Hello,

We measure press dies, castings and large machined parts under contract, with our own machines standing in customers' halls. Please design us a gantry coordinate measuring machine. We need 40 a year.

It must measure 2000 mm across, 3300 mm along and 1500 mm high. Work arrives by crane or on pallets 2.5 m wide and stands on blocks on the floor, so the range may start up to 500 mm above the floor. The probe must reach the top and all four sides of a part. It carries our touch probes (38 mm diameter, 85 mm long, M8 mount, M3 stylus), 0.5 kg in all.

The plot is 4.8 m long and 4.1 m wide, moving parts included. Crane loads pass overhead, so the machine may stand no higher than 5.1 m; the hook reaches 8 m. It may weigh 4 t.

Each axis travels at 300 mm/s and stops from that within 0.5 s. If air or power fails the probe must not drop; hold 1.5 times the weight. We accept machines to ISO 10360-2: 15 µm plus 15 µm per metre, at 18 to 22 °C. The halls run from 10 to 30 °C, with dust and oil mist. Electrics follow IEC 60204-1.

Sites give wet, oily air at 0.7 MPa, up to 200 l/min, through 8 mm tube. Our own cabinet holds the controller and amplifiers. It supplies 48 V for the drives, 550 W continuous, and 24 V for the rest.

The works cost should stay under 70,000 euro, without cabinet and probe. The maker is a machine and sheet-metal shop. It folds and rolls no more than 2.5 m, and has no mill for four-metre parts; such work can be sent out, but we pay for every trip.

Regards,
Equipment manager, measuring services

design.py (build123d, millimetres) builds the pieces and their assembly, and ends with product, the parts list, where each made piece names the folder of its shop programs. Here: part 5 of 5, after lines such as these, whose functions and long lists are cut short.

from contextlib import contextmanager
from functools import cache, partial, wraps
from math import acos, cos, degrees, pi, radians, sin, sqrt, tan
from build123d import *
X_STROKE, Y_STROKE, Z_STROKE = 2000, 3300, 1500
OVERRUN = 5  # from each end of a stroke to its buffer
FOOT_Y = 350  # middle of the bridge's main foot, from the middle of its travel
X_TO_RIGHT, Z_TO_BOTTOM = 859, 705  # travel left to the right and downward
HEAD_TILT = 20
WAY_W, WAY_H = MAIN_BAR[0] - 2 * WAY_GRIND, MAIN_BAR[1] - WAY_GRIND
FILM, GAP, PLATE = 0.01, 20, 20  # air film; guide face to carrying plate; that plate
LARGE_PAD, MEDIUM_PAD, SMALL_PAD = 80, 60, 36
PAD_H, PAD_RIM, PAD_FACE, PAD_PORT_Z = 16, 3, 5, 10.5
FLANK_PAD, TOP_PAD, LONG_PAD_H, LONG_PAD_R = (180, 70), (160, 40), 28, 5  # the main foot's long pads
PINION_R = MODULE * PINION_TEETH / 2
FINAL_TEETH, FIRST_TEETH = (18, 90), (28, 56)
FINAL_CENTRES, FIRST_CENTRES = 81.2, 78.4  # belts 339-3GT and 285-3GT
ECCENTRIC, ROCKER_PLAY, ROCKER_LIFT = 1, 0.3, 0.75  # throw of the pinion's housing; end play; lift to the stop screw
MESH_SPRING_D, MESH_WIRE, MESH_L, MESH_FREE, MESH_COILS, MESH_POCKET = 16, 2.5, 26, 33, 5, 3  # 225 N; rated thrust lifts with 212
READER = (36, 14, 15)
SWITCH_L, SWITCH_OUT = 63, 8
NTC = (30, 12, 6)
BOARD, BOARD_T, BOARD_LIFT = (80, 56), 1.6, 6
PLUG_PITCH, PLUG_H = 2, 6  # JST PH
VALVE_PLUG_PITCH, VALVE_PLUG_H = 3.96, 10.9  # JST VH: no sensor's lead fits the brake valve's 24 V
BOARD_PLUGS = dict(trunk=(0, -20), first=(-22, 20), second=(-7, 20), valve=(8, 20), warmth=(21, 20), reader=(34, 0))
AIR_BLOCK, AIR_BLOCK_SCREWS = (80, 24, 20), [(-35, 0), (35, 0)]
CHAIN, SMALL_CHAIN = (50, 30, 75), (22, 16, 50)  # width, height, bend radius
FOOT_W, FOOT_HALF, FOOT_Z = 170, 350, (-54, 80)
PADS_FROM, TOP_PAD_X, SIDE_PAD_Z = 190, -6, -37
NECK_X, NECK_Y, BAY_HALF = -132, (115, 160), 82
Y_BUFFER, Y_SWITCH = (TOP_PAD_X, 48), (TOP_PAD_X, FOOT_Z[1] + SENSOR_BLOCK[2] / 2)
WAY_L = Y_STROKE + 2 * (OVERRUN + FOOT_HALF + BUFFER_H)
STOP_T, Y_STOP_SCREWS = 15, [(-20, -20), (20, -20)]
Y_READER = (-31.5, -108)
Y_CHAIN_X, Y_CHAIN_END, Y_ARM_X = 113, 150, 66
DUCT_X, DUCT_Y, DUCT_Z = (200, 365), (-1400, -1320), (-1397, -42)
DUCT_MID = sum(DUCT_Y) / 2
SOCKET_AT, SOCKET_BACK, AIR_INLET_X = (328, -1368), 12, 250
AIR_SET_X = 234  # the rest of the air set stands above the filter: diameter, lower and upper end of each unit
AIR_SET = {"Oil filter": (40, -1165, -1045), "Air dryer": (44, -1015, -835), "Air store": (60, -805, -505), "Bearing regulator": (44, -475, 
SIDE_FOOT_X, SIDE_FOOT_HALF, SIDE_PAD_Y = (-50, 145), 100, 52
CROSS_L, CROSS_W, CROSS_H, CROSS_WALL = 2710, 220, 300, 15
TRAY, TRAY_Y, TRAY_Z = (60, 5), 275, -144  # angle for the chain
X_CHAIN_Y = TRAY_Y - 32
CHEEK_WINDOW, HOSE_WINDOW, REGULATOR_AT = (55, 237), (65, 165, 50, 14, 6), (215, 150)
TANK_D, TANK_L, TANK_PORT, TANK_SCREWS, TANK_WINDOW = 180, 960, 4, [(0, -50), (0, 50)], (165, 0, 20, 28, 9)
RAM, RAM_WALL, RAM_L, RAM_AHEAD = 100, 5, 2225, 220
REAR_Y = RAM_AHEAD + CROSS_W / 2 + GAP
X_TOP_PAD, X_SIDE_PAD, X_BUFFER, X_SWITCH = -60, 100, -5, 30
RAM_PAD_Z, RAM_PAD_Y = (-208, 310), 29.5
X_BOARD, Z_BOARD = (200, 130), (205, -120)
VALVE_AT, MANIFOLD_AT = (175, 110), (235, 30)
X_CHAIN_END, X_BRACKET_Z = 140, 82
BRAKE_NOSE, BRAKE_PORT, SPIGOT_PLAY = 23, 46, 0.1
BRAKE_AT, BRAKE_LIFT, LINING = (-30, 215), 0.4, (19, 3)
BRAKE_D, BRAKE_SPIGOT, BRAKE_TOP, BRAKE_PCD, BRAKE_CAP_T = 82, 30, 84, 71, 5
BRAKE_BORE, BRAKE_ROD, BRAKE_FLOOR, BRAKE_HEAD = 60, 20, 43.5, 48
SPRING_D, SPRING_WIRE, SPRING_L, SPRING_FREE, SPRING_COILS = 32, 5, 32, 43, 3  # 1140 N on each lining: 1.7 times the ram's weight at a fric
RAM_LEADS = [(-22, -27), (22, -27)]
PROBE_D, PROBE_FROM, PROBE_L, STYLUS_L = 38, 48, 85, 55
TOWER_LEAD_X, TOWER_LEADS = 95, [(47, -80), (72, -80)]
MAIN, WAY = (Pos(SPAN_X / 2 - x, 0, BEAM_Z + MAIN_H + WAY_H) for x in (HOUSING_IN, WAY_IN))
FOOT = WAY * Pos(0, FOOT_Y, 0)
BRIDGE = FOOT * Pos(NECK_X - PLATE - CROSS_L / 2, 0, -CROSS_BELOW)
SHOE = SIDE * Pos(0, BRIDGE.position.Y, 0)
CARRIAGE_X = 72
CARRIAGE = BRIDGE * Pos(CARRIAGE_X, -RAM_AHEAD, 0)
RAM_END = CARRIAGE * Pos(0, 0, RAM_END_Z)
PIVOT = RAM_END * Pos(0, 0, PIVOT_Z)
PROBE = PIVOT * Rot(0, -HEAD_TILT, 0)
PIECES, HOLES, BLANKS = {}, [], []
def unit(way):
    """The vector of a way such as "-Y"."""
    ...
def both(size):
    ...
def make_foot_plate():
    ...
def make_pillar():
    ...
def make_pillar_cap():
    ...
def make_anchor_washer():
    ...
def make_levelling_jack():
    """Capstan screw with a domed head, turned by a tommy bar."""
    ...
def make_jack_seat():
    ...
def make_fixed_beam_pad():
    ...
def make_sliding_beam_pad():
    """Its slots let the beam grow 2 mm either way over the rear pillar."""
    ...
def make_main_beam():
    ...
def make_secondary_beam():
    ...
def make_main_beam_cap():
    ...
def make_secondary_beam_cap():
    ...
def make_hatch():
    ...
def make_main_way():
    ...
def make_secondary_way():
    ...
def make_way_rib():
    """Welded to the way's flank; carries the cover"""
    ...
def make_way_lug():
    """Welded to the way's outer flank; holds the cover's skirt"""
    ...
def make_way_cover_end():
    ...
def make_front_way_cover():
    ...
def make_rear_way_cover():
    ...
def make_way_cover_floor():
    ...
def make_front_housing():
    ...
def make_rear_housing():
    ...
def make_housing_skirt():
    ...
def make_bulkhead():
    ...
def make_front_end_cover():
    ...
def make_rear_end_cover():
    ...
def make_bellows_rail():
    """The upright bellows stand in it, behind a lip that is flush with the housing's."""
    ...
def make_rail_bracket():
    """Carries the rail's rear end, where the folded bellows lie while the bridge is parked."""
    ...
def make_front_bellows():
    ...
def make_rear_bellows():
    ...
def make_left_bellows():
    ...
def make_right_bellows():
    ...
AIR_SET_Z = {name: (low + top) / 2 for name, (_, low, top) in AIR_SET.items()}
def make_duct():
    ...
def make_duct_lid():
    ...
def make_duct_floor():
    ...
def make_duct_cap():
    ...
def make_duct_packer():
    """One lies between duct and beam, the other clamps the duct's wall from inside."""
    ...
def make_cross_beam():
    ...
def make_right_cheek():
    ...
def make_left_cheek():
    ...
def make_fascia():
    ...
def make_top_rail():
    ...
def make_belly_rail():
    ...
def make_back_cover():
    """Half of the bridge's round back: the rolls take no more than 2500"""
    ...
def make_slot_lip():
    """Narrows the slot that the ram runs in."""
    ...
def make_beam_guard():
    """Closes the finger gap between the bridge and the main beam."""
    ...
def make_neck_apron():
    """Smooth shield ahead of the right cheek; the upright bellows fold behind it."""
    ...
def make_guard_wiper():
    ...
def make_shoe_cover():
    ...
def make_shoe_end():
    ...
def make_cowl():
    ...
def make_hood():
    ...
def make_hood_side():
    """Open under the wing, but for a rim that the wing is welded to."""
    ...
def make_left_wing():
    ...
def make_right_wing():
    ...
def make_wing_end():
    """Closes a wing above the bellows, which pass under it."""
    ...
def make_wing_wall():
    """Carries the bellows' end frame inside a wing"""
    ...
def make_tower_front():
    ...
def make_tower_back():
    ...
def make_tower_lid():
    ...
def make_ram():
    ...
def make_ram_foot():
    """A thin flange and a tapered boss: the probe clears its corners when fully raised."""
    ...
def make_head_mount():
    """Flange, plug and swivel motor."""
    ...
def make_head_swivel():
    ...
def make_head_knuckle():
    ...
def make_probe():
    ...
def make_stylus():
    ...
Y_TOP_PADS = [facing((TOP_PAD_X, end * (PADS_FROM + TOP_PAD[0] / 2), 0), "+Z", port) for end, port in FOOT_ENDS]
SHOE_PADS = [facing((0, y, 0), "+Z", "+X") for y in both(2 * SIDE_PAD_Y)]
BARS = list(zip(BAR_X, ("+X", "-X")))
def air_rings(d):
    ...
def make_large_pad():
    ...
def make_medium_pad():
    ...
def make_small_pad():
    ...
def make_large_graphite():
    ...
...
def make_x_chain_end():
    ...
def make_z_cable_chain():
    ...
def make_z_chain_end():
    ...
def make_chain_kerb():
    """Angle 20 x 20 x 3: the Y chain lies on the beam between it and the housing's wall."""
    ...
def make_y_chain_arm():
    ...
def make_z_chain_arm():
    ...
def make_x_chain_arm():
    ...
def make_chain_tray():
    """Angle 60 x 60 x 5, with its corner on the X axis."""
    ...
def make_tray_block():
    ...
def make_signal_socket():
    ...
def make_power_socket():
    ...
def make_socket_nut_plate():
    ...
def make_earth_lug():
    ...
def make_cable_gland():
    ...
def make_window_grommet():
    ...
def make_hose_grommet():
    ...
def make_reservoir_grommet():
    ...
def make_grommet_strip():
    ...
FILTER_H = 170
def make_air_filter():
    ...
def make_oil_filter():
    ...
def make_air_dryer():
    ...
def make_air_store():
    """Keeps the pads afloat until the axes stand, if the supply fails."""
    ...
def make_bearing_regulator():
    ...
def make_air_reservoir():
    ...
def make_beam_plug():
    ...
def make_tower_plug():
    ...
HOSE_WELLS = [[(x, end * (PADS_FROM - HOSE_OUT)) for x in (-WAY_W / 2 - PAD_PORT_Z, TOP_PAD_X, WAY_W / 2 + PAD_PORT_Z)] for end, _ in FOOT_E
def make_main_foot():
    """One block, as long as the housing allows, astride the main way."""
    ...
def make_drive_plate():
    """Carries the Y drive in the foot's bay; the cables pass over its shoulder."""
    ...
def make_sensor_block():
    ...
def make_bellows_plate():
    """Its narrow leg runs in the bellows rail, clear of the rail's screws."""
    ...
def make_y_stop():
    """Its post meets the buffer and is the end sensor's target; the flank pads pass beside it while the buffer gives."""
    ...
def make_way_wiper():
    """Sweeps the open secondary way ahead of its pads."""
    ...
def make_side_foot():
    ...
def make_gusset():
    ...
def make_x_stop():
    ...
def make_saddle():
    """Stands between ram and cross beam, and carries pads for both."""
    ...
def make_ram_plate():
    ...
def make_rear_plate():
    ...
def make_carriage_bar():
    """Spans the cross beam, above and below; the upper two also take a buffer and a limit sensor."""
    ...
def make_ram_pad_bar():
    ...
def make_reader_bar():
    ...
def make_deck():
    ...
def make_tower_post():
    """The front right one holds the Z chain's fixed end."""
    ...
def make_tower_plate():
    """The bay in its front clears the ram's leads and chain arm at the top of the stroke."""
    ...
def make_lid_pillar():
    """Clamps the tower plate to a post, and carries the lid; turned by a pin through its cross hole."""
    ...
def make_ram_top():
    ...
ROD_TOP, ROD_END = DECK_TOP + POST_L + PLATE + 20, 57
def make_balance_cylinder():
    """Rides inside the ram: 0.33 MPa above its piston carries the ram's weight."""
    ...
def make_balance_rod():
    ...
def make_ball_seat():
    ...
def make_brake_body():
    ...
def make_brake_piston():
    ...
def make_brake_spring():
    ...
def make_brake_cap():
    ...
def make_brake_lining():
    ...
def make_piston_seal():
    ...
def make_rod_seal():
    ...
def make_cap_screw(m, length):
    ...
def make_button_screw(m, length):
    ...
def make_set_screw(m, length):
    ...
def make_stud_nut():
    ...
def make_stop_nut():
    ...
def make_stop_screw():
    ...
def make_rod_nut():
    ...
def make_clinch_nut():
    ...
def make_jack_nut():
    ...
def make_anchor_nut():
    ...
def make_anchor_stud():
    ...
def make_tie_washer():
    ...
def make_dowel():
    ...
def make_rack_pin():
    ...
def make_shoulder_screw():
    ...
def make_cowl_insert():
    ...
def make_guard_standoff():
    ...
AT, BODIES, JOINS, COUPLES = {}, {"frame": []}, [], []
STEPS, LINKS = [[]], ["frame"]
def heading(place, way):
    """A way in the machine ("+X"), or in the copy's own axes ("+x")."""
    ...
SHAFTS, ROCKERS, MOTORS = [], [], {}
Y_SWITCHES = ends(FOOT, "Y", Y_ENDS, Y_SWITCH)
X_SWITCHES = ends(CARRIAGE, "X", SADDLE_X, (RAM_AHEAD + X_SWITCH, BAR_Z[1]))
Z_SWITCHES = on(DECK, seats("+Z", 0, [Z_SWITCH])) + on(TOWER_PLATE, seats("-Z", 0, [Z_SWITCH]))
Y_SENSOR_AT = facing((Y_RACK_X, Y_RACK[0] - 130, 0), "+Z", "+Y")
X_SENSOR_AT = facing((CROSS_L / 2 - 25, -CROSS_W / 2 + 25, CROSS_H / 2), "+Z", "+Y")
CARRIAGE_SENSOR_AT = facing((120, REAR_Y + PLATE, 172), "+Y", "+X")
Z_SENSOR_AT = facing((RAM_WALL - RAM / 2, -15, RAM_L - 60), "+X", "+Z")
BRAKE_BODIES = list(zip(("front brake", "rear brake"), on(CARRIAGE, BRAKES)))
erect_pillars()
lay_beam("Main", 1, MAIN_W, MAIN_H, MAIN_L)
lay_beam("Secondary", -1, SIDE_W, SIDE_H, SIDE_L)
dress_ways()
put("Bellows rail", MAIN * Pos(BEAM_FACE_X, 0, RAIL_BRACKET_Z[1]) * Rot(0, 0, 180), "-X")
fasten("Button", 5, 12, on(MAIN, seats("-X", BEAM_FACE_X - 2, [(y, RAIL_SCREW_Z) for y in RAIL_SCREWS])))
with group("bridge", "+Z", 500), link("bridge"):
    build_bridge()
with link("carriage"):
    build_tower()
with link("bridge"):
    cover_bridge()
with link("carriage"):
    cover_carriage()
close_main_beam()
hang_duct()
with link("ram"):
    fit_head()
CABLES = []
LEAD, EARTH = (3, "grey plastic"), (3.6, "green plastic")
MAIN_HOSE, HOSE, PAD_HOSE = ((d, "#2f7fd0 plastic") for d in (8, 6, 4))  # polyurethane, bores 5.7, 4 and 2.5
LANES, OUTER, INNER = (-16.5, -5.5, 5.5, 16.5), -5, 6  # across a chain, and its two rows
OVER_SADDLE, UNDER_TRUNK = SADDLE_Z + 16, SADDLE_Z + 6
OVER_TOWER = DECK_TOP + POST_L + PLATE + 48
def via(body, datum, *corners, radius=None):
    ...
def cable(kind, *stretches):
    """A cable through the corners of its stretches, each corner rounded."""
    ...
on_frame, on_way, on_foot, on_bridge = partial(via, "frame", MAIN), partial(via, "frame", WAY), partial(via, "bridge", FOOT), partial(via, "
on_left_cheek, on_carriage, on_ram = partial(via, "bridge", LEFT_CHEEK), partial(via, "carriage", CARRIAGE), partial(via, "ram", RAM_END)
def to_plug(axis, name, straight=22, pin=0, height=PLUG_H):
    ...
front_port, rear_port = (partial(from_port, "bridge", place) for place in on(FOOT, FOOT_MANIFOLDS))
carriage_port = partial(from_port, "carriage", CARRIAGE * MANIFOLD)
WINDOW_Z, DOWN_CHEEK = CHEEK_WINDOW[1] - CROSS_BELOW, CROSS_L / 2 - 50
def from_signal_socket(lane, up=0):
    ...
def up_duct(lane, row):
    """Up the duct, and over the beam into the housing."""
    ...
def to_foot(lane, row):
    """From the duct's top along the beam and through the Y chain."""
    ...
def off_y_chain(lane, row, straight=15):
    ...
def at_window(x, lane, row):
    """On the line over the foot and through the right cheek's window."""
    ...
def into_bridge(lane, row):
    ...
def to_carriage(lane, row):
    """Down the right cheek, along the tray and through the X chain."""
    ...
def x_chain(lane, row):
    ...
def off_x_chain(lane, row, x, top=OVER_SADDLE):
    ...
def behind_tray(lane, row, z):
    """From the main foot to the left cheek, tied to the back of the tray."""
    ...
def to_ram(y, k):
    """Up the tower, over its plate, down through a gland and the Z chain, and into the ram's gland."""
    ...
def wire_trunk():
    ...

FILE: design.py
def wire_sensors():
    tail = lambda body, place, straight: via(body, place, (0, 0, SWITCH_OUT - SWITCH_L), (0, 0, SWITCH_OUT - SWITCH_L - straight))
    reader = lambda body, place, end, straight: via(body, place, *[(end * (READER[0] / 2 + s), 0, 9) for s in (0, straight)])
    warmth = lambda body, place, end, straight: via(body, place, *[(end * (NTC[0] / 2 + s), 0, NTC[2] / 2) for s in (0, straight)])
    top = DUCT_Z[0] + FILTER_H - 20
    cable(LEAD, from_signal_socket(-4, 11)[:2], on_frame((SOCKET_AT[0] - 25, DUCT_MID - 15, top), (AIR_INLET_X + 23, DUCT_MID - 15, top)))
    x, z = AIR_SET_X + AIR_SET["Bearing regulator"][0] / 2, AIR_SET_Z["Bearing regulator"]
    monitors = [(AIR_INLET_X + 23, top), (AIR_INLET_X + 38, top), (AIR_INLET_X + 38, z), (x, z)]
    cable(LEAD, on_frame(*[(u, DUCT_MID, v) for u, v in monitors]))
    end, lane = -WAY_L / 2 - STOP_T - 6, -26
    round_stop = on_way((Y_CHAIN_X, DUCT_MID + lane, CHAIN[1] / 2 - WAY_H), *[(Y_CHAIN_X, end, z) for z in (CHAIN[1] / 2 - WAY_H, NTC[2] / 2)])
    cable(LEAD, from_signal_socket(4, 11), up_duct(lane, 0)[:2], round_stop, warmth("frame", WAY * Y_SENSOR_AT, -1, Y_SENSOR_AT.position.Y - end - NTC[0] / 2)[::-1])
    z = Y_SWITCH[1]
    cable(LEAD, tail("bridge", Y_SWITCHES[0], 12), to_plug("Y", "first"))
    cable(LEAD, tail("bridge", Y_SWITCHES[1], 12), on_foot((62, 230, z), (62, -190, z + 4)), to_plug("Y", "second", 32))
    cable(LEAD, reader("bridge", FOOT * Y_READER_AT, -1, 11), on_foot((Y_READER[0], 3 - BAY_HALF, z), (54, -120, z)), to_plug("Y", "reader"))
    lane, row = LANES[3] + 9, INNER + 7
    over_foot = into_bridge(lane, row) + at_window(72, lane, row) + on_foot((72, -190, WINDOW_Z))
    cable(LEAD, warmth("bridge", BRIDGE * X_SENSOR_AT, 1, 20), over_foot, to_plug("Y", "warmth", 28))
    y, back = RAM_AHEAD + X_SWITCH, REAR_Y + PLATE + BOARD_LIFT + BOARD_T + PLUG_H + 22
    over = lambda name, y, z=UNDER_TRUNK: on_carriage(*[(X_BOARD[0] - BOARD_PLUGS[name][0], v, z) for v in (y, back)]) + to_plug("X", name)
    cable(LEAD, tail("carriage", X_SWITCHES[0], 40), on_carriage((-50, y, UNDER_TRUNK)), over("second", y))
    cable(LEAD, tail("carriage", X_SWITCHES[1], 20), over("first", y + 20))
    cable(LEAD, reader("carriage", CARRIAGE * X_READER_AT, 1, 18), over("reader", RAM_AHEAD - CROSS_W / 2 - 9, UNDER_TRUNK - 4))
    low, gap = Z_BOARD[1] - BOARD_PLUGS["first"][1], RAM / 2 + PAD_PORT_Z
    cable(LEAD, tail("carriage", Z_SWITCHES[0], 11), on_carriage((-gap, -gap, 341), (114, -gap, 341), (114, -gap, low)), to_plug("Z", "first", 70))
    down_tower = lambda y, x: on_carriage((TOWER_LEAD_X, y, 245), (x, y + 14, 225), (x, y + 14, low - 20))
    cable(LEAD, tail("carriage", Z_SWITCHES[1], 15), on_carriage((TOWER_LEAD_X, 10, OVER_TOWER + 10)), down_tower(10, 130), to_plug("Z", "second", 55))
    cable(LEAD, reader("carriage", CARRIAGE * Z_READER_AT, -1, 182), on_carriage((-gap, gap, Z_BOARD[1]), (115, gap, Z_BOARD[1])), to_plug("Z", "reader"))
    cable(LEAD, warmth("ram", RAM_END * Z_SENSOR_AT, 1, 10), on_ram((*RAM_LEADS[0], RAM_L - 10)), to_ram(-4, 0)[::-1], down_tower(-4, 122), to_plug("Z", "warmth"))
    cable(LEAD, warmth("carriage", CARRIAGE * CARRIAGE_SENSOR_AT, 1, 8), to_plug("X", "warmth", 26))
    for pin, colour in ((-1, "red"), (1, "black")):
        solenoid = via("carriage", CARRIAGE * VALVE, (0, 3 * pin, SOLENOID_TOP), (0, 3 * pin, SOLENOID_TOP + 14))
        cable((1.6, f"{colour} plastic"), solenoid, to_plug("Z", "valve", 35, pin * VALVE_PLUG_PITCH / 2, VALVE_PLUG_H))


def pipe_air():
    first, fourth = LANES[0], LANES[3]

    # Air set: each unit feeds the one above it, and the oil filter drains through the first filter's drain
    top, levels = DUCT_Z[0] + FILTER_H, [z for _, *unit_ends in AIR_SET.values() for z in unit_ends]
    in_duct = lambda *corners: on_frame(*[(x, DUCT_MID, z) for x, z in corners])
    cable(MAIN_HOSE, in_duct((AIR_INLET_X, top), (AIR_INLET_X, top + 12), (AIR_SET_X, levels[0] - 12), (AIR_SET_X, levels[0])))
    for low, high in zip(levels[1::2], levels[2::2]):
        cable(MAIN_HOSE, in_duct((AIR_SET_X, low), (AIR_SET_X, high)))
    drain = [(AIR_SET_X - 14, levels[0] + 8), (AIR_SET_X - 14, top + 20), (AIR_INLET_X - 38, top - 40), (AIR_INLET_X - 38, DUCT_Z[0] + 12), (AIR_INLET_X - 23, DUCT_Z[0] + 12)]
    cable(PAD_HOSE, in_duct(*drain))
    (x, y), z = (SOCKET_AT[0] + OUTER, DUCT_MID + first), levels[-1] + 22
    supply = in_duct((AIR_SET_X, levels[-1]), (AIR_SET_X, z)) + on_frame((x, y, z + 40))
    cable(MAIN_HOSE, supply, to_foot(first, OUTER)[1:], off_y_chain(first, OUTER, 30), on_foot((Y_CHAIN_X + first, Y_CHAIN_END - 30, 146)), rear_port(5, 40)[::-1])

    # Manifolds
    cable(HOSE, rear_port(3, 46), front_port(3, 46)[::-1])
    high = OVER_SADDLE + 12
    over = on_carriage((165, 300, high), (MANIFOLD_AT[0], 110, high), (MANIFOLD_AT[0], 17, OVER_SADDLE))
    cable(MAIN_HOSE, rear_port(4, 32), at_window(OUTLETS[4][0], first, OUTER), to_carriage(first, OUTER), off_x_chain(first, OUTER, 167), over, carriage_port(5, 27)[::-1])

    # Counterbalance: regulator, reservoir, and into the cylinder through its hollow rod
    back, (y, z), half, x = TRAY_Y + 4, REGULATOR_AT, AIR_BLOCK[0] / 2, AIR_BLOCK[2] / 2
    tank = lambda s: on_left_cheek((-PLATE - TANK_PORT, 0, s), (-PLATE - TANK_PORT - 22, 0, s), (-PLATE - TANK_PORT - 22, TANK_WINDOW[0], s), (30, TANK_WINDOW[0], s))
    cable(HOSE, front_port(4, 24), on_foot((48, -100, WINDOW_Z - OUTER)), at_window(48, fourth, OUTER), behind_tray(fourth, OUTER, TRAY_Z + 10), on_left_cheek((x, back, TRAY_Z + 10), (x, back, TRAY_Z + 75), (x, y, 60), (x, y, z - half)))
    cable(HOSE, on_left_cheek((x, y, z + half), (x, y, z + half + 25), (30, TANK_WINDOW[0], z + half + 25)), tank(4)[::-1])
    entry = CARRIAGE_X + X_CHAIN_END - X_CHAIN[0]
    hop = on_bridge((entry + 150, back, TRAY_Z + 25), (entry + 220, back + 14, TRAY_Z + 63), (entry + 260, back + 14, TRAY_Z + 63), (entry + 260, X_CHAIN_Y + 8, TRAY_Z + 63))
    rod = on_carriage((178, 110, OVER_SADDLE), (TOWER_LEAD_X, 3, OVER_SADDLE), (TOWER_LEAD_X, 3, ROD_TOP + 48), (0, 0, ROD_TOP + 48), (0, 0, ROD_TOP))
    cable(HOSE, tank(-4), on_left_cheek((30, back + 10, -4), (120, back + 8, TRAY_Z + 25)), hop, x_chain(fourth, OUTER), off_x_chain(fourth, OUTER, 196, high), on_carriage((196, 420, high), (178, 340, high), (178, 300, OVER_SADDLE)), rod)

    # The main foot's pads have a hose each, down its own well
    for port, wells in zip((front_port, rear_port), HOSE_WELLS):
        for k, (well, z) in enumerate(zip(wells, (SIDE_PAD_Z, PAD_PORT_Z, SIDE_PAD_Z))):
            cable(PAD_HOSE, port(k, 15 + 5 * k), on_foot((*well, FOOT_Z[1] + OUTLET_Z + 15 + 5 * k), (*well, z)))

    # Each ring runs through the tees of its pads, and ends in an elbow
    x, y = LARGE_PAD / 2 + HOSE_OUT, HOSE_WINDOW[0] + 10
    shoe = via("bridge", SHOE, (SIDE_FOOT_X[1] + PLATE + 18, y, PAD_PORT_Z), (x, y, PAD_PORT_Z), (x, -SIDE_PAD_Y, PAD_PORT_Z))
    cable(PAD_HOSE, front_port(5, 15), on_foot((58, -110, WINDOW_Z)), at_window(58, fourth, INNER), behind_tray(fourth, INNER, TRAY_Z + 40), on_left_cheek((45, back, TRAY_Z + 40), (45, back, 40), (18, 130, HOSE_WINDOW[1])), shoe)
    a, b = CROSS_W / 2 + PAD_PORT_Z, CROSS_H / 2 + PAD_PORT_Z
    runs = {
        LARGE_PAD: ((-30, UNDER_TRUNK), (-30, b), (-a, b), (-a, b - 20)),
        MEDIUM_PAD: ((-a, X_SIDE_PAD + 10), (-a, -b), (a, -b), (a, X_SIDE_PAD)),
    }
    girdle = lambda x, port: on_carriage(*[(x + unit(port).X * (d / 2 + HOSE_OUT), RAM_AHEAD + y, z) for d, run in runs.items() for y, z in run])
    cable(PAD_HOSE, carriage_port(4, 32), on_carriage((243, 25, UNDER_TRUNK)), girdle(*BARS[1]))
    cable(PAD_HOSE, carriage_port(3, 40), on_carriage((228, 15, UNDER_TRUNK), (218, RAM_AHEAD - 30, UNDER_TRUNK)), girdle(*BARS[0]))
    a = RAM / 2 + PAD_PORT_Z
    low, high = RAM_PAD_Z[0] + SMALL_PAD / 2 + HOSE_OUT, RAM_PAD_Z[1] - SMALL_PAD / 2 - HOSE_OUT
    square = lambda z, past_bar: on_carriage(*[(*c, z + past_bar) for c in ((110, 21), (80, 8), (68, 8))], *[(*c, z) for c in ((a, 20), (a, a), (-a, a), (-a, -a), (a, -a), (a, -RAM_PAD_Y))])
    cable(PAD_HOSE, carriage_port(2, 65), on_carriage((232, -20, 150), (142, 35, 180), (142, 35, high - 4)), square(high, -4))
    cable(PAD_HOSE, carriage_port(1, 30), on_carriage((MANIFOLD_AT[0] + 8, 14, low + 4)), square(low, 4))

    # Ram brake
    valve = lambda end: via("carriage", CARRIAGE * VALVE, (21 * end, 0, AIR_BLOCK[2]), (21 * end, 0, AIR_BLOCK[2] + 26))
    cable(PAD_HOSE, carriage_port(0, 20), on_carriage((195, 24, 10)), valve(-1)[::-1])
    x, y, z = BRAKE_AT[0] + BRAKE_D / 2 + HOSE_OUT, RAM / 2 + BRAKE_PORT, BRAKE_AT[1]
    cable(PAD_HOSE, valve(1), on_carriage((125, -y, z - 40), (x, -y, z - 40), (x, -y, z + 47), (108, -y, z + 47), (108, y, z + 47), (x, y, z + 47), (x, y, z)))


wire_trunk()
wire_sensors()
pipe_air()


if __name__ == "__main__":
    assembly = Compound(children=[
        *[at * make_foot_plate() for at in AT["Foot plate"]],  # Foot plate
        *[at * make_pillar() for at in AT["Pillar"]],  # Pillar
        *[at * make_pillar_cap() for at in AT["Pillar cap"]],  # Pillar cap
        *[at * make_anchor_washer() for at in AT["Anchor washer"]],  # Anchor washer
        *[at * make_levelling_jack() for at in AT["Levelling jack"]],  # Levelling jack
        *[at * make_jack_seat() for at in AT["Jack seat"]],  # Jack seat
        *[at * make_fixed_beam_pad() for at in AT["Fixed beam pad"]],  # Fixed beam pad
        *[at * make_sliding_beam_pad() for at in AT["Sliding beam pad"]],  # Sliding beam pad
        *[at * make_main_beam() for at in AT["Main beam"]],  # Main beam
        *[at * make_secondary_beam() for at in AT["Secondary beam"]],  # Secondary beam
        *[at * make_main_beam_cap() for at in AT["Main beam cap"]],  # Main beam cap
        *[at * make_secondary_beam_cap() for at in AT["Secondary beam cap"]],  # Secondary beam cap
        *[at * make_hatch() for at in AT["Hatch"]],  # Hatch
        *[at * make_main_way() for at in AT["Main way"]],  # Main way
        *[at * make_secondary_way() for at in AT["Secondary way"]],  # Secondary way
        *[at * make_way_rib() for at in AT["Way rib"]],  # Way rib
        *[at * make_way_lug() for at in AT["Way lug"]],  # Way lug
        *[at * make_way_cover_end() for at in AT["Way cover end"]],  # Way cover end
        *[at * make_front_way_cover() for at in AT["Front way cover"]],  # Front way cover
        *[at * make_rear_way_cover() for at in AT["Rear way cover"]],  # Rear way cover
        *[at * make_way_cover_floor() for at in AT["Way cover floor"]],  # Way cover floor
        *[at * make_front_housing() for at in AT["Front housing"]],  # Front housing
        *[at * make_rear_housing() for at in AT["Rear housing"]],  # Rear housing
        *[at * make_housing_skirt() for at in AT["Housing skirt"]],  # Housing skirt
        *[at * make_bulkhead() for at in AT["Bulkhead"]],  # Bulkhead
        *[at * make_front_end_cover() for at in AT["Front end cover"]],  # Front end cover
        *[at * make_rear_end_cover() for at in AT["Rear end cover"]],  # Rear end cover
        *[at * make_bellows_rail() for at in AT["Bellows rail"]],  # Bellows rail
        *[at * make_rail_bracket() for at in AT["Rail bracket"]],  # Rail bracket
        *[at * make_front_bellows() for at in AT["Front bellows"]],  # Front bellows
        *[at * make_rear_bellows() for at in AT["Rear bellows"]],  # Rear bellows
        *[at * make_left_bellows() for at in AT["Left bellows"]],  # Left bellows
        *[at * make_right_bellows() for at in AT["Right bellows"]],  # Right bellows
        *[at * make_duct() for at in AT["Duct"]],  # Duct
        *[at * make_duct_lid() for at in AT["Duct lid"]],  # Duct lid
        *[at * make_duct_floor() for at in AT["Duct floor"]],  # Duct floor
        *[at * make_duct_cap() for at in AT["Duct cap"]],  # Duct cap
        *[at * make_duct_packer() for at in AT["Duct packer"]],  # Duct packer
        *[at * make_cross_beam() for at in AT["Cross beam"]],  # Cross beam
        *[at * make_right_cheek() for at in AT["Right cheek"]],  # Right cheek
        *[at * make_left_cheek() for at in AT["Left cheek"]],  # Left cheek
        *[at * make_fascia() for at in AT["Fascia"]],  # Fascia
        *[at * make_top_rail() for at in AT["Top rail"]],  # Top rail
        *[at * make_belly_rail() for at in AT["Belly rail"]],  # Belly rail

        *[at * make_back_cover() for at in AT["Back cover"]],  # Back cover
        *[at * make_slot_lip() for at in AT["Slot lip"]],  # Slot lip
        *[at * make_beam_guard() for at in AT["Beam guard"]],  # Beam guard
        *[at * make_neck_apron() for at in AT["Neck apron"]],  # Neck apron
        *[at * make_guard_wiper() for at in AT["Guard wiper"]],  # Guard wiper
        *[at * make_shoe_cover() for at in AT["Shoe cover"]],  # Shoe cover
        *[at * make_shoe_end() for at in AT["Shoe end"]],  # Shoe end
        *[at * make_cowl() for at in AT["Cowl"]],  # Cowl
        *[at * make_hood() for at in AT["Hood"]],  # Hood
        *[at * make_hood_side() for at in AT["Hood side"]],  # Hood side
        *[at * make_left_wing() for at in AT["Left wing"]],  # Left wing
        *[at * make_right_wing() for at in AT["Right wing"]],  # Right wing
        *[at * make_wing_end() for at in AT["Wing end"]],  # Wing end
        *[at * make_wing_wall() for at in AT["Wing wall"]],  # Wing wall
        *[at * make_tower_front() for at in AT["Tower front"]],  # Tower front
        *[at * make_tower_back() for at in AT["Tower back"]],  # Tower back
        *[at * make_tower_lid() for at in AT["Tower lid"]],  # Tower lid
        *[at * make_ram() for at in AT["Ram"]],  # Ram
        *[at * make_ram_foot() for at in AT["Ram foot"]],  # Ram foot
        *[at * make_head_mount() for at in AT["Head mount"]],  # Head mount
        *[at * make_head_swivel() for at in AT["Head swivel"]],  # Head swivel
        *[at * make_head_knuckle() for at in AT["Head knuckle"]],  # Head knuckle
        *[at * make_probe() for at in AT["Probe"]],  # Probe
        *[at * make_stylus() for at in AT["Stylus"]],  # Stylus
        *[at * make_large_pad() for at in AT["Large pad"]],  # Large pad
        *[at * make_medium_pad() for at in AT["Medium pad"]],  # Medium pad
        *[at * make_small_pad() for at in AT["Small pad"]],  # Small pad
        *[at * make_large_graphite() for at in AT["Large graphite"]],  # Large graphite
        *[at * make_medium_graphite() for at in AT["Medium graphite"]],  # Medium graphite
        *[at * make_small_graphite() for at in AT["Small graphite"]],  # Small graphite
        *[at * make_flank_pad() for at in AT["Flank pad"]],  # Flank pad
        *[at * make_top_pad() for at in AT["Top pad"]],  # Top pad
        *[at * make_flank_graphite() for at in AT["Flank graphite"]],  # Flank graphite
        *[at * make_top_graphite() for at in AT["Top graphite"]],  # Top graphite
        *[at * make_ball_stud() for at in AT["Ball stud"]],  # Ball stud
        *[at * make_ball_cup() for at in AT["Ball cup"]],  # Ball cup
        *[at * make_cup_ring() for at in AT["Cup ring"]],  # Cup ring
        *[at * make_hose_tee() for at in AT["Hose tee"]],  # Hose tee
        *[at * make_hose_elbow() for at in AT["Hose elbow"]],  # Hose elbow
        *[at * make_spindle_housing() for at in AT["Spindle housing"]],  # Spindle housing
        *[at * make_eccentric_housing() for at in AT["Eccentric housing"]],  # Eccentric housing
        *[at * make_rocker() for at in AT["Rocker"]],  # Rocker
        *[at * make_rocker_bush() for at in AT["Rocker bush"]],  # Rocker bush
        *[at * make_spring_abutment() for at in AT["Spring abutment"]],  # Spring abutment
        *[at * make_mesh_spring() for at in AT["Mesh spring"]],  # Mesh spring
        *[at * make_pinion_shaft() for at in AT["Pinion shaft"]],  # Pinion shaft
        *[at * make_lay_shaft() for at in AT["Lay shaft"]],  # Lay shaft
        *[at * make_key(90) for at in AT["Key 3x3x25"]],  # Key 3x3x25
        *[at * make_key(56) for at in AT["Key 3x3x10"]],  # Key 3x3x10
        *[at * make_key(18) for at in AT["Key 2x2x16"]],  # Key 2x2x16
        *[at * make_shaft_spacer() for at in AT["Shaft spacer"]],  # Shaft spacer
        *[at * make_bearing_inner_ring() for at in AT["Bearing inner ring"]],  # Bearing inner ring
        *[at * make_bearing_outer_ring() for at in AT["Bearing outer ring"]],  # Bearing outer ring
        *[at * make_small_pulley() for at in AT["Small pulley"]],  # Small pulley
        *[at * make_large_pulley() for at in AT["Large pulley"]],  # Large pulley
        *[at * make_motor_pulley() for at in AT["Motor pulley"]],  # Motor pulley
        *[at * make_lay_pulley() for at in AT["Lay pulley"]],  # Lay pulley
        *[at * make_final_belt() for at in AT["Final belt"]],  # Final belt
        *[at * make_first_belt() for at in AT["First belt"]],  # First belt
        *[at * make_belt_guard() for at in AT["Belt guard"]],  # Belt guard
        *[at * make_large_motor_plate() for at in AT["Large motor plate"]],  # Large motor plate
        *[at * make_large_motor() for at in AT["Large motor"]],  # Large motor
        *[at * make_large_motor_rotor() for at in AT["Large motor rotor"]],  # Large motor rotor
        *[at * make_y_rack() for at in AT["Y rack"]],  # Y rack
        *[at * make_x_rack() for at in AT["X rack"]],  # X rack
        *[at * make_z_rack() for at in AT["Z rack"]],  # Z rack
        *[at * make_y_scale() for at in AT["Y scale"]],  # Y scale
        *[at * make_x_scale() for at in AT["X scale"]],  # X scale
        *[at * make_z_scale() for at in AT["Z scale"]],  # Z scale
        *[at * make_scale_reader() for at in AT["Scale reader"]],  # Scale reader
        *[at * make_reader_block() for at in AT["Reader block"]],  # Reader block
        *[at * make_limit_sensor() for at in AT["Limit sensor"]],  # Limit sensor
        *[at * make_buffer() for at in AT["Buffer"]],  # Buffer
        *[at * make_temperature_sensor() for at in AT["Temperature sensor"]],  # Temperature sensor
        *[at * make_axis_board() for at in AT["Axis board"]],  # Axis board
        *[at * make_board_spacer() for at in AT["Board spacer"]],  # Board spacer
        *[at * make_air_manifold() for at in AT["Air manifold"]],  # Air manifold
        *[at * make_brake_valve() for at in AT["Brake valve"]],  # Brake valve
        *[at * make_balance_regulator() for at in AT["Balance regulator"]],  # Balance regulator
        *[at * make_y_cable_chain() for at in AT["Y cable chain"]],  # Y cable chain
        *[at * make_y_chain_end() for at in AT["Y chain end"]],  # Y chain end
        *[at * make_x_cable_chain() for at in AT["X cable chain"]],  # X cable chain
        *[at * make_x_chain_end() for at in AT["X chain end"]],  # X chain end
        *[at * make_z_cable_chain() for at in AT["Z cable chain"]],  # Z cable chain
        *[at * make_z_chain_end() for at in AT["Z chain end"]],  # Z chain end
        *[at * make_chain_kerb() for at in AT["Chain kerb"]],  # Chain kerb
        *[at * make_y_chain_arm() for at in AT["Y chain arm"]],  # Y chain arm
        *[at * make_x_chain_arm() for at in AT["X chain arm"]],  # X chain arm
        *[at * make_z_chain_arm() for at in AT["Z chain arm"]],  # Z chain arm
        *[at * make_chain_tray() for at in AT["Chain tray"]],  # Chain tray
        *[at * make_tray_block() for at in AT["Tray block"]],  # Tray block
        *[at * make_signal_socket() for at in AT["Signal socket"]],  # Signal socket
        *[at * make_power_socket() for at in AT["Power socket"]],  # Power socket
        *[at * make_socket_nut_plate() for at in AT["Socket nut plate"]],  # Socket nut plate
        *[at * make_earth_lug() for at in AT["Earth lug"]],  # Earth lug
        *[at * make_cable_gland() for at in AT["Cable gland"]],  # Cable gland
        *[at * make_window_grommet() for at in AT["Window grommet"]],  # Window grommet
        *[at * make_hose_grommet() for at in AT["Hose grommet"]],  # Hose grommet
        *[at * make_reservoir_grommet() for at in AT["Reservoir grommet"]],  # Reservoir grommet
        *[at * make_grommet_strip() for at in AT["Grommet strip"]],  # Grommet strip
        *[at * make_air_filter() for at in AT["Air filter"]],  # Air filter
        *[at * make_oil_filter() for at in AT["Oil filter"]],  # Oil filter
        *[at * make_air_dryer() for at in AT["Air dryer"]],  # Air dryer
        *[at * make_air_store() for at in AT["Air store"]],  # Air store
        *[at * make_bearing_regulator() for at in AT["Bearing regulator"]],  # Bearing regulator
        *[at * make_air_reservoir() for at in AT["Air reservoir"]],  # Air reservoir
        *[at * make_beam_plug() for at in AT["Beam plug"]],  # Beam plug
        *[at * make_tower_plug() for at in AT["Tower plug"]],  # Tower plug
        *[at * make_main_foot() for at in AT["Main foot"]],  # Main foot
        *[at * make_drive_plate() for at in AT["Drive plate"]],  # Drive plate
        *[at * make_sensor_block() for at in AT["Sensor block"]],  # Sensor block
        *[at * make_bellows_plate() for at in AT["Bellows plate"]],  # Bellows plate
        *[at * make_y_stop() for at in AT["Y stop"]],  # Y stop
        *[at * make_way_wiper() for at in AT["Way wiper"]],  # Way wiper
        *[at * make_side_foot() for at in AT["Side foot"]],  # Side foot
        *[at * make_gusset() for at in AT["Gusset"]],  # Gusset
        *[at * make_x_stop() for at in AT["X stop"]],  # X stop
        *[at * make_saddle() for at in AT["Saddle"]],  # Saddle
        *[at * make_ram_plate() for at in AT["Ram plate"]],  # Ram plate
        *[at * make_rear_plate() for at in AT["Rear plate"]],  # Rear plate
        *[at * make_carriage_bar() for at in AT["Carriage bar"]],  # Carriage bar
        *[at * make_ram_pad_bar() for at in AT["Ram pad bar"]],  # Ram pad bar
        *[at * make_reader_bar() for at in AT["Reader bar"]],  # Reader bar
        *[at * make_deck() for at in AT["Deck"]],  # Deck
        *[at * make_tower_post() for at in AT["Tower post"]],  # Tower post
        *[at * make_tower_plate() for at in AT["Tower plate"]],  # Tower plate
        *[at * make_lid_pillar() for at in AT["Lid pillar"]],  # Lid pillar
        *[at * make_ram_top() for at in AT["Ram top"]],  # Ram top
        *[at * make_balance_cylinder() for at in AT["Balance cylinder"]],  # Balance cylinder
        *[at * make_balance_rod() for at in AT["Balance rod"]],  # Balance rod
        *[at * make_ball_seat() for at in AT["Ball seat"]],  # Ball seat
        *[at * make_brake_body() for at in AT["Brake body"]],  # Brake body
        *[at * make_brake_piston() for at in AT["Brake piston"]],  # Brake piston
        *[at * make_brake_spring() for at in AT["Brake spring"]],  # Brake spring
        *[at * make_brake_cap() for at in AT["Brake cap"]],  # Brake cap
        *[at * make_brake_lining() for at in AT["Brake lining"]],  # Brake lining
        *[at * make_piston_seal() for at in AT["Piston seal"]],  # Piston seal
        *[at * make_rod_seal() for at in AT["Rod seal"]],  # Rod seal
        *[at * make_stud_nut() for at in AT["Stud nut"]],  # Stud nut
        *[at * make_stop_nut() for at in AT["Stop nut"]],  # Stop nut
        *[at * make_stop_screw() for at in AT["Stop screw"]],  # Stop screw
        *[at * make_rod_nut() for at in AT["Rod nut"]],  # Rod nut
        *[at * make_clinch_nut() for at in AT["Clinch nut"]],  # Clinch nut
        *[at * make_jack_nut() for at in AT["Jack nut"]],  # Jack nut
        *[at * make_anchor_nut() for at in AT["Anchor nut"]],  # Anchor nut
        *[at * make_anchor_stud() for at in AT["Anchor stud"]],  # Anchor stud
        *[at * make_tie_washer() for at in AT["Tie washer"]],  # Tie washer
        *[at * make_dowel() for at in AT["Dowel"]],  # Dowel
        *[at * make_rack_pin() for at in AT["Rack pin"]],  # Rack pin
        *[at * make_shoulder_screw() for at in AT["Shoulder screw"]],  # Shoulder screw
        *[at * make_cowl_insert() for at in AT["Cowl insert"]],  # Cowl insert
        *[at * make_guard_standoff() for at in AT["Guard standoff"]],  # Guard standoff
        *[at * make_button_screw(3, 8) for at in AT["Button screw M3x8"]],  # Button screw M3x8
        *[at * make_button_screw(3, 20) for at in AT["Button screw M3x20"]],  # Button screw M3x20
        *[at * make_button_screw(4, 8) for at in AT["Button screw M4x8"]],  # Button screw M4x8
        *[at * make_button_screw(4, 10) for at in AT["Button screw M4x10"]],  # Button screw M4x10
        *[at * make_button_screw(4, 16) for at in AT["Button screw M4x16"]],  # Button screw M4x16
        *[at * make_button_screw(5, 12) for at in AT["Button screw M5x12"]],  # Button screw M5x12
        *[at * make_button_screw(5, 16) for at in AT["Button screw M5x16"]],  # Button screw M5x16
        *[at * make_cap_screw(3, 12) for at in AT["Cap screw M3x12"]],  # Cap screw M3x12
        *[at * make_cap_screw(3, 20) for at in AT["Cap screw M3x20"]],  # Cap screw M3x20
        *[at * make_cap_screw(4, 10) for at in AT["Cap screw M4x10"]],  # Cap screw M4x10
        *[at * make_cap_screw(4, 12) for at in AT["Cap screw M4x12"]],  # Cap screw M4x12
        *[at * make_cap_screw(4, 20) for at in AT["Cap screw M4x20"]],  # Cap screw M4x20
        *[at * make_cap_screw(4, 30) for at in AT["Cap screw M4x30"]],  # Cap screw M4x30
        *[at * make_cap_screw(4, 60) for at in AT["Cap screw M4x60"]],  # Cap screw M4x60
        *[at * make_cap_screw(5, 12) for at in AT["Cap screw M5x12"]],  # Cap screw M5x12
        *[at * make_cap_screw(5, 20) for at in AT["Cap screw M5x20"]],  # Cap screw M5x20
        *[at * make_cap_screw(5, 25) for at in AT["Cap screw M5x25"]],  # Cap screw M5x25
        *[at * make_cap_screw(5, 30) for at in AT["Cap screw M5x30"]],  # Cap screw M5x30
        *[at * make_cap_screw(5, 40) for at in AT["Cap screw M5x40"]],  # Cap screw M5x40
        *[at * make_cap_screw(6, 30) for at in AT["Cap screw M6x30"]],  # Cap screw M6x30
        *[at * make_cap_screw(6, 45) for at in AT["Cap screw M6x45"]],  # Cap screw M6x45
        *[at * make_cap_screw(8, 25) for at in AT["Cap screw M8x25"]],  # Cap screw M8x25
        *[at * make_cap_screw(8, 30) for at in AT["Cap screw M8x30"]],  # Cap screw M8x30
        *[at * make_cap_screw(8, 35) for at in AT["Cap screw M8x35"]],  # Cap screw M8x35
        *[at * make_cap_screw(8, 50) for at in AT["Cap screw M8x50"]],  # Cap screw M8x50
        *[at * make_cap_screw(8, 55) for at in AT["Cap screw M8x55"]],  # Cap screw M8x55
        *[at * make_cap_screw(12, 30) for at in AT["Cap screw M12x30"]],  # Cap screw M12x30
        *[at * make_cap_screw(16, 130) for at in AT["Cap screw M16x130"]],  # Cap screw M16x130
        *[at * make_set_screw(3, 5) for at in AT["Set screw M3x5"]],  # Set screw M3x5
        *[at * make_set_screw(5, 8) for at in AT["Set screw M5x8"]],  # Set screw M5x8
    ])

    def spot(place):
        return list(place.position)

    def joint(name, kind, base, body, place, axis, **more):
        return {"name": name, "type": kind, "on": base, "moves": body, "at": spot(place), "axis": list(heading(place, axis)), **more}

    def thrust(torque, *stages):
        """Newtons at the rack from a motor's torque, through belt stages, at 90%."""
        for small, large in stages:
            torque *= large / small
        return int(0.9 * torque * 1000 / PINION_R)

    Y_RANGE = [y - FOOT_Y for y in both(Y_STROKE + 2 * OVERRUN)]
    X_RANGE = [X_TO_RIGHT - X_STROKE - 2 * OVERRUN, X_TO_RIGHT]
    Z_RANGE = [-Z_TO_BOTTOM, Z_STROKE + 2 * OVERRUN - Z_TO_BOTTOM]
    THRUST = thrust(0.64, FIRST_TEETH, FINAL_TEETH)
    ROCKER_SWING = degrees(ROCKER_LIFT / FINAL_CENTRES)

    DOWELLED = [
        [inner, outer]
        for inner, plates in {"Cross beam": ("Left cheek", "Right cheek"), "Main foot": ("Right cheek", "Drive plate"), "Carriage bar": ("Saddle", "Rear plate"), "Ram pad bar": ("Saddle", "Ram plate")}.items()
        for outer in plates
    ]
    FLOWS = [
        {"of": "air", "bar": 6, "in": spot(place * Pos(d / 2 + 2, 0, port)), "out": spot(place * Pos(r, 0, z)), "bore": 1}
        for place, d, port, r, z in (
            (SHOE * SHOE_PADS[1], LARGE_PAD, PAD_PORT_Z, air_rings(LARGE_PAD)[0], PAD_FACE + 2),
            (FOOT * Y_TOP_PADS[0], TOP_PAD[0], PAD_PORT_Z, air_track(*TOP_PAD)[0][0], PAD_FACE + 2),
            (BRAKE_BODIES[0][1], BRAKE_D, BRAKE_PORT, BRAKE_BORE / 2 + 1, BRAKE_PORT),
        )
    ]

    product = {
        "name": "Gantry coordinate measuring machine",
        "yearly": 40,
        "pieces": PIECES,
        "bodies": BODIES,
        "joins": JOINS,
        "joints": [
            joint("Y", "slide", "frame", "bridge", FOOT, "+Y", range=Y_RANGE, lifts_off=True),  # the bridge's weight preloads its upper pads
            joint("X", "slide", "bridge", "carriage", BRIDGE * Pos(CARRIAGE_X), "+X", range=X_RANGE),
            joint("Z", "slide", "carriage", "ram", CARRIAGE, "+Z", range=Z_RANGE),
            # The head locks only in steps of 5 degrees
            joint("head swivel", "hinge", "ram", "swivel", PIVOT, "+Z", range=[-180, 180]),
            joint("head tilt", "hinge", "swivel", "knuckle", PIVOT, "-Y", range=[-90 - HEAD_TILT, 115 - HEAD_TILT]),
            *[joint(body, "hinge", base, body, place * LAY_AT, "-z", range=[0, ROCKER_SWING]) for body, base, place, *_ in ROCKERS],
            *[joint(body, "hinge", base, body, place, "+z") for body, base, place in SHAFTS],
            *[joint(body, "slide", "carriage", body, place, "-z", range=[0, BRAKE_LIFT], holds_by="load") for body, place in BRAKE_BODIES],
        ],
        "couples": COUPLES,
        "stops": [
            {"joint": "Y", "at": Y_RANGE[0], "between": ["Buffer-3", "Y stop-1"]},
            {"joint": "Y", "at": Y_RANGE[1], "between": ["Buffer-4", "Y stop-2"]},
            {"joint": "X", "at": X_RANGE[0], "between": ["Buffer-1", "X stop-1"]},
            {"joint": "X", "at": X_RANGE[1], "between": ["Buffer-2", "X stop-2"]},
            {"joint": "Z", "at": Z_RANGE[0], "between": ["Ram top-1", "Buffer-5"]},
            {"joint": "Z", "at": Z_RANGE[1], "between": ["Ram top-1", "Buffer-7"]},
            *[{"joint": body, "at": ROCKER_SWING, "between": [rocker, screw]} for body, _, _, rocker, _, screw in ROCKERS],
        ],
        "springs": [
            {"copy": f"Brake spring-{k + 1}", "from": ["carriage", spot(place * Pos(0, 0, BRAKE_TOP))], "to": [body, spot(place * Pos(0, 0, BRAKE_TOP - SPRING_L))]}
            for k, (body, place) in enumerate(BRAKE_BODIES)
        ] + [
            {"copy": spring, "from": [base, spot(place * MESH_SPRING_AT * Pos(0, 0, MESH_L))], "to": [body, spot(place * MESH_SPRING_AT)]}
            for body, base, place, _, spring, _ in ROCKERS
        ],
        "slings": [["Front bellows-1", "frame", "bridge"], ["Rear bellows-1", "frame", "bridge"], ["Left bellows-1", "bridge", "carriage"], ["Right bellows-1", "bridge", "carriage"]],
        # The air cylinder carries the ram's weight, which the Z motor can also hold alone; Z's brake grips the ram itself.
        # The head's brakes are the face-tooth couplings that lock its axes
        "drives": [
            *[{"joint": a, "by": MOTORS[a], "rated": THRUST, "peak": 2.5 * THRUST, "speed": 300, "brake": a == "Z"} for a in "YXZ"],
            {"joint": "head swivel", "by": ["Head mount-1", "Head swivel-1"], "rated": 0.6, "peak": 1.0, "speed": 45, "brake": True},
            {"joint": "head tilt", "by": ["Head swivel-1", "Head knuckle-1"], "rated": 0.6, "peak": 1.0, "speed": 45, "brake": True},
        ],
        # The payload's weight acts at the probe's middle; the point that measures is the ruby ball
        "tools": [{"on": "Probe-1", "at": spot(PROBE * Pos(0, 0, -PROBE_FROM - PROBE_L / 2)), "payload_kg": 0.5}],
        # Rails, all from the control cabinet through the two sockets at the foot of the duct; the cabinet fuses each:
        #   48 V, 6 A rated and 15 A peak an axis: three servo amplifiers, one hybrid chain cable each (0.75 mm2, encoder pair) to the Y, X and Z motors
        #   24 V, 0.5 A a board: one signal cable to each axis board, which feeds its two end sensors, and on Z the brake valve (2 W)
        #   5 V, 0.1 A: made on each axis board for its scale reader; the reader's two count pairs and reference pair,
        #     both outputs of each end sensor, and the NTC go back in the signal cable on wires of their own
        #   head and probe: the cabinet's head controller and probe interface, by the head cable down the hollow ram
        #   earth: 2.5 mm2 from the power socket to the duct's lower screw, which goes into the main beam
        #   air, 0.7 MPa in and 0.6 regulated: filter, oil filter, dryer, store, regulator, manifolds, pads;
        #     regulator, reservoir and balance cylinder; valve and brake
        # Each axis homes on its scale's reference mark. An end sensor's far output opens 68 before the buffer, and the
        # amplifier slows to 20 mm/s toward that end (45 of travel at rated thrust); its near output, 4 before, bars that way only.
        # Two pressure monitors lie in series: the filter's opens under 0.65 MPa, the bearing regulator's under 0.57.
        # The stop buttons are on the cabinet and its jog box. They and the pressure monitors give a stop of category 1
        # (IEC 60204-1): the amplifiers brake within 0.3 s, then the safety relay cuts the 48 V and the enable line, and its
        # resting contacts short the windings over resistors, which also brakes X and Y when the mains fail.
        # The valve then vents, and the springs close the ram brake.
        "cables": CABLES,
        "order": STEPS[0],
        "show": [
            {"move": {"Y": -1400, "X": -450, "Z": 400, "head tilt": -HEAD_TILT}, "seconds": 1.6},
            {"move": {"Z": -600}, "seconds": 1},
            {"move": {"Z": -150, "X": 700, "head tilt": 90 - HEAD_TILT, "head swivel": 180}, "seconds": 1.4},
            {"move": {"Z": -600, "X": 450}, "seconds": 0.8},
            {"move": {"Y": 0, "X": 0, "Z": 0, "head tilt": 0, "head swivel": 0}, "seconds": 1.6},
        ],
        "stands": False,
        "mounted": [f"Anchor stud-{k + 1}" for k in range(len(AT["Anchor stud"]))] + [f"Foot plate-{k + 1}" for k in range(len(AT["Foot plate"]))],
        # Their dowel holes are reamed through both pieces at assembly; the programs ream each piece alone
        "tolerances": {"together": DOWELLED},
        "spec": {"size": [3640, 4200, 4555], "grams": 3450000, "volts": 48, "watts": 550, "flows": FLOWS},
    }
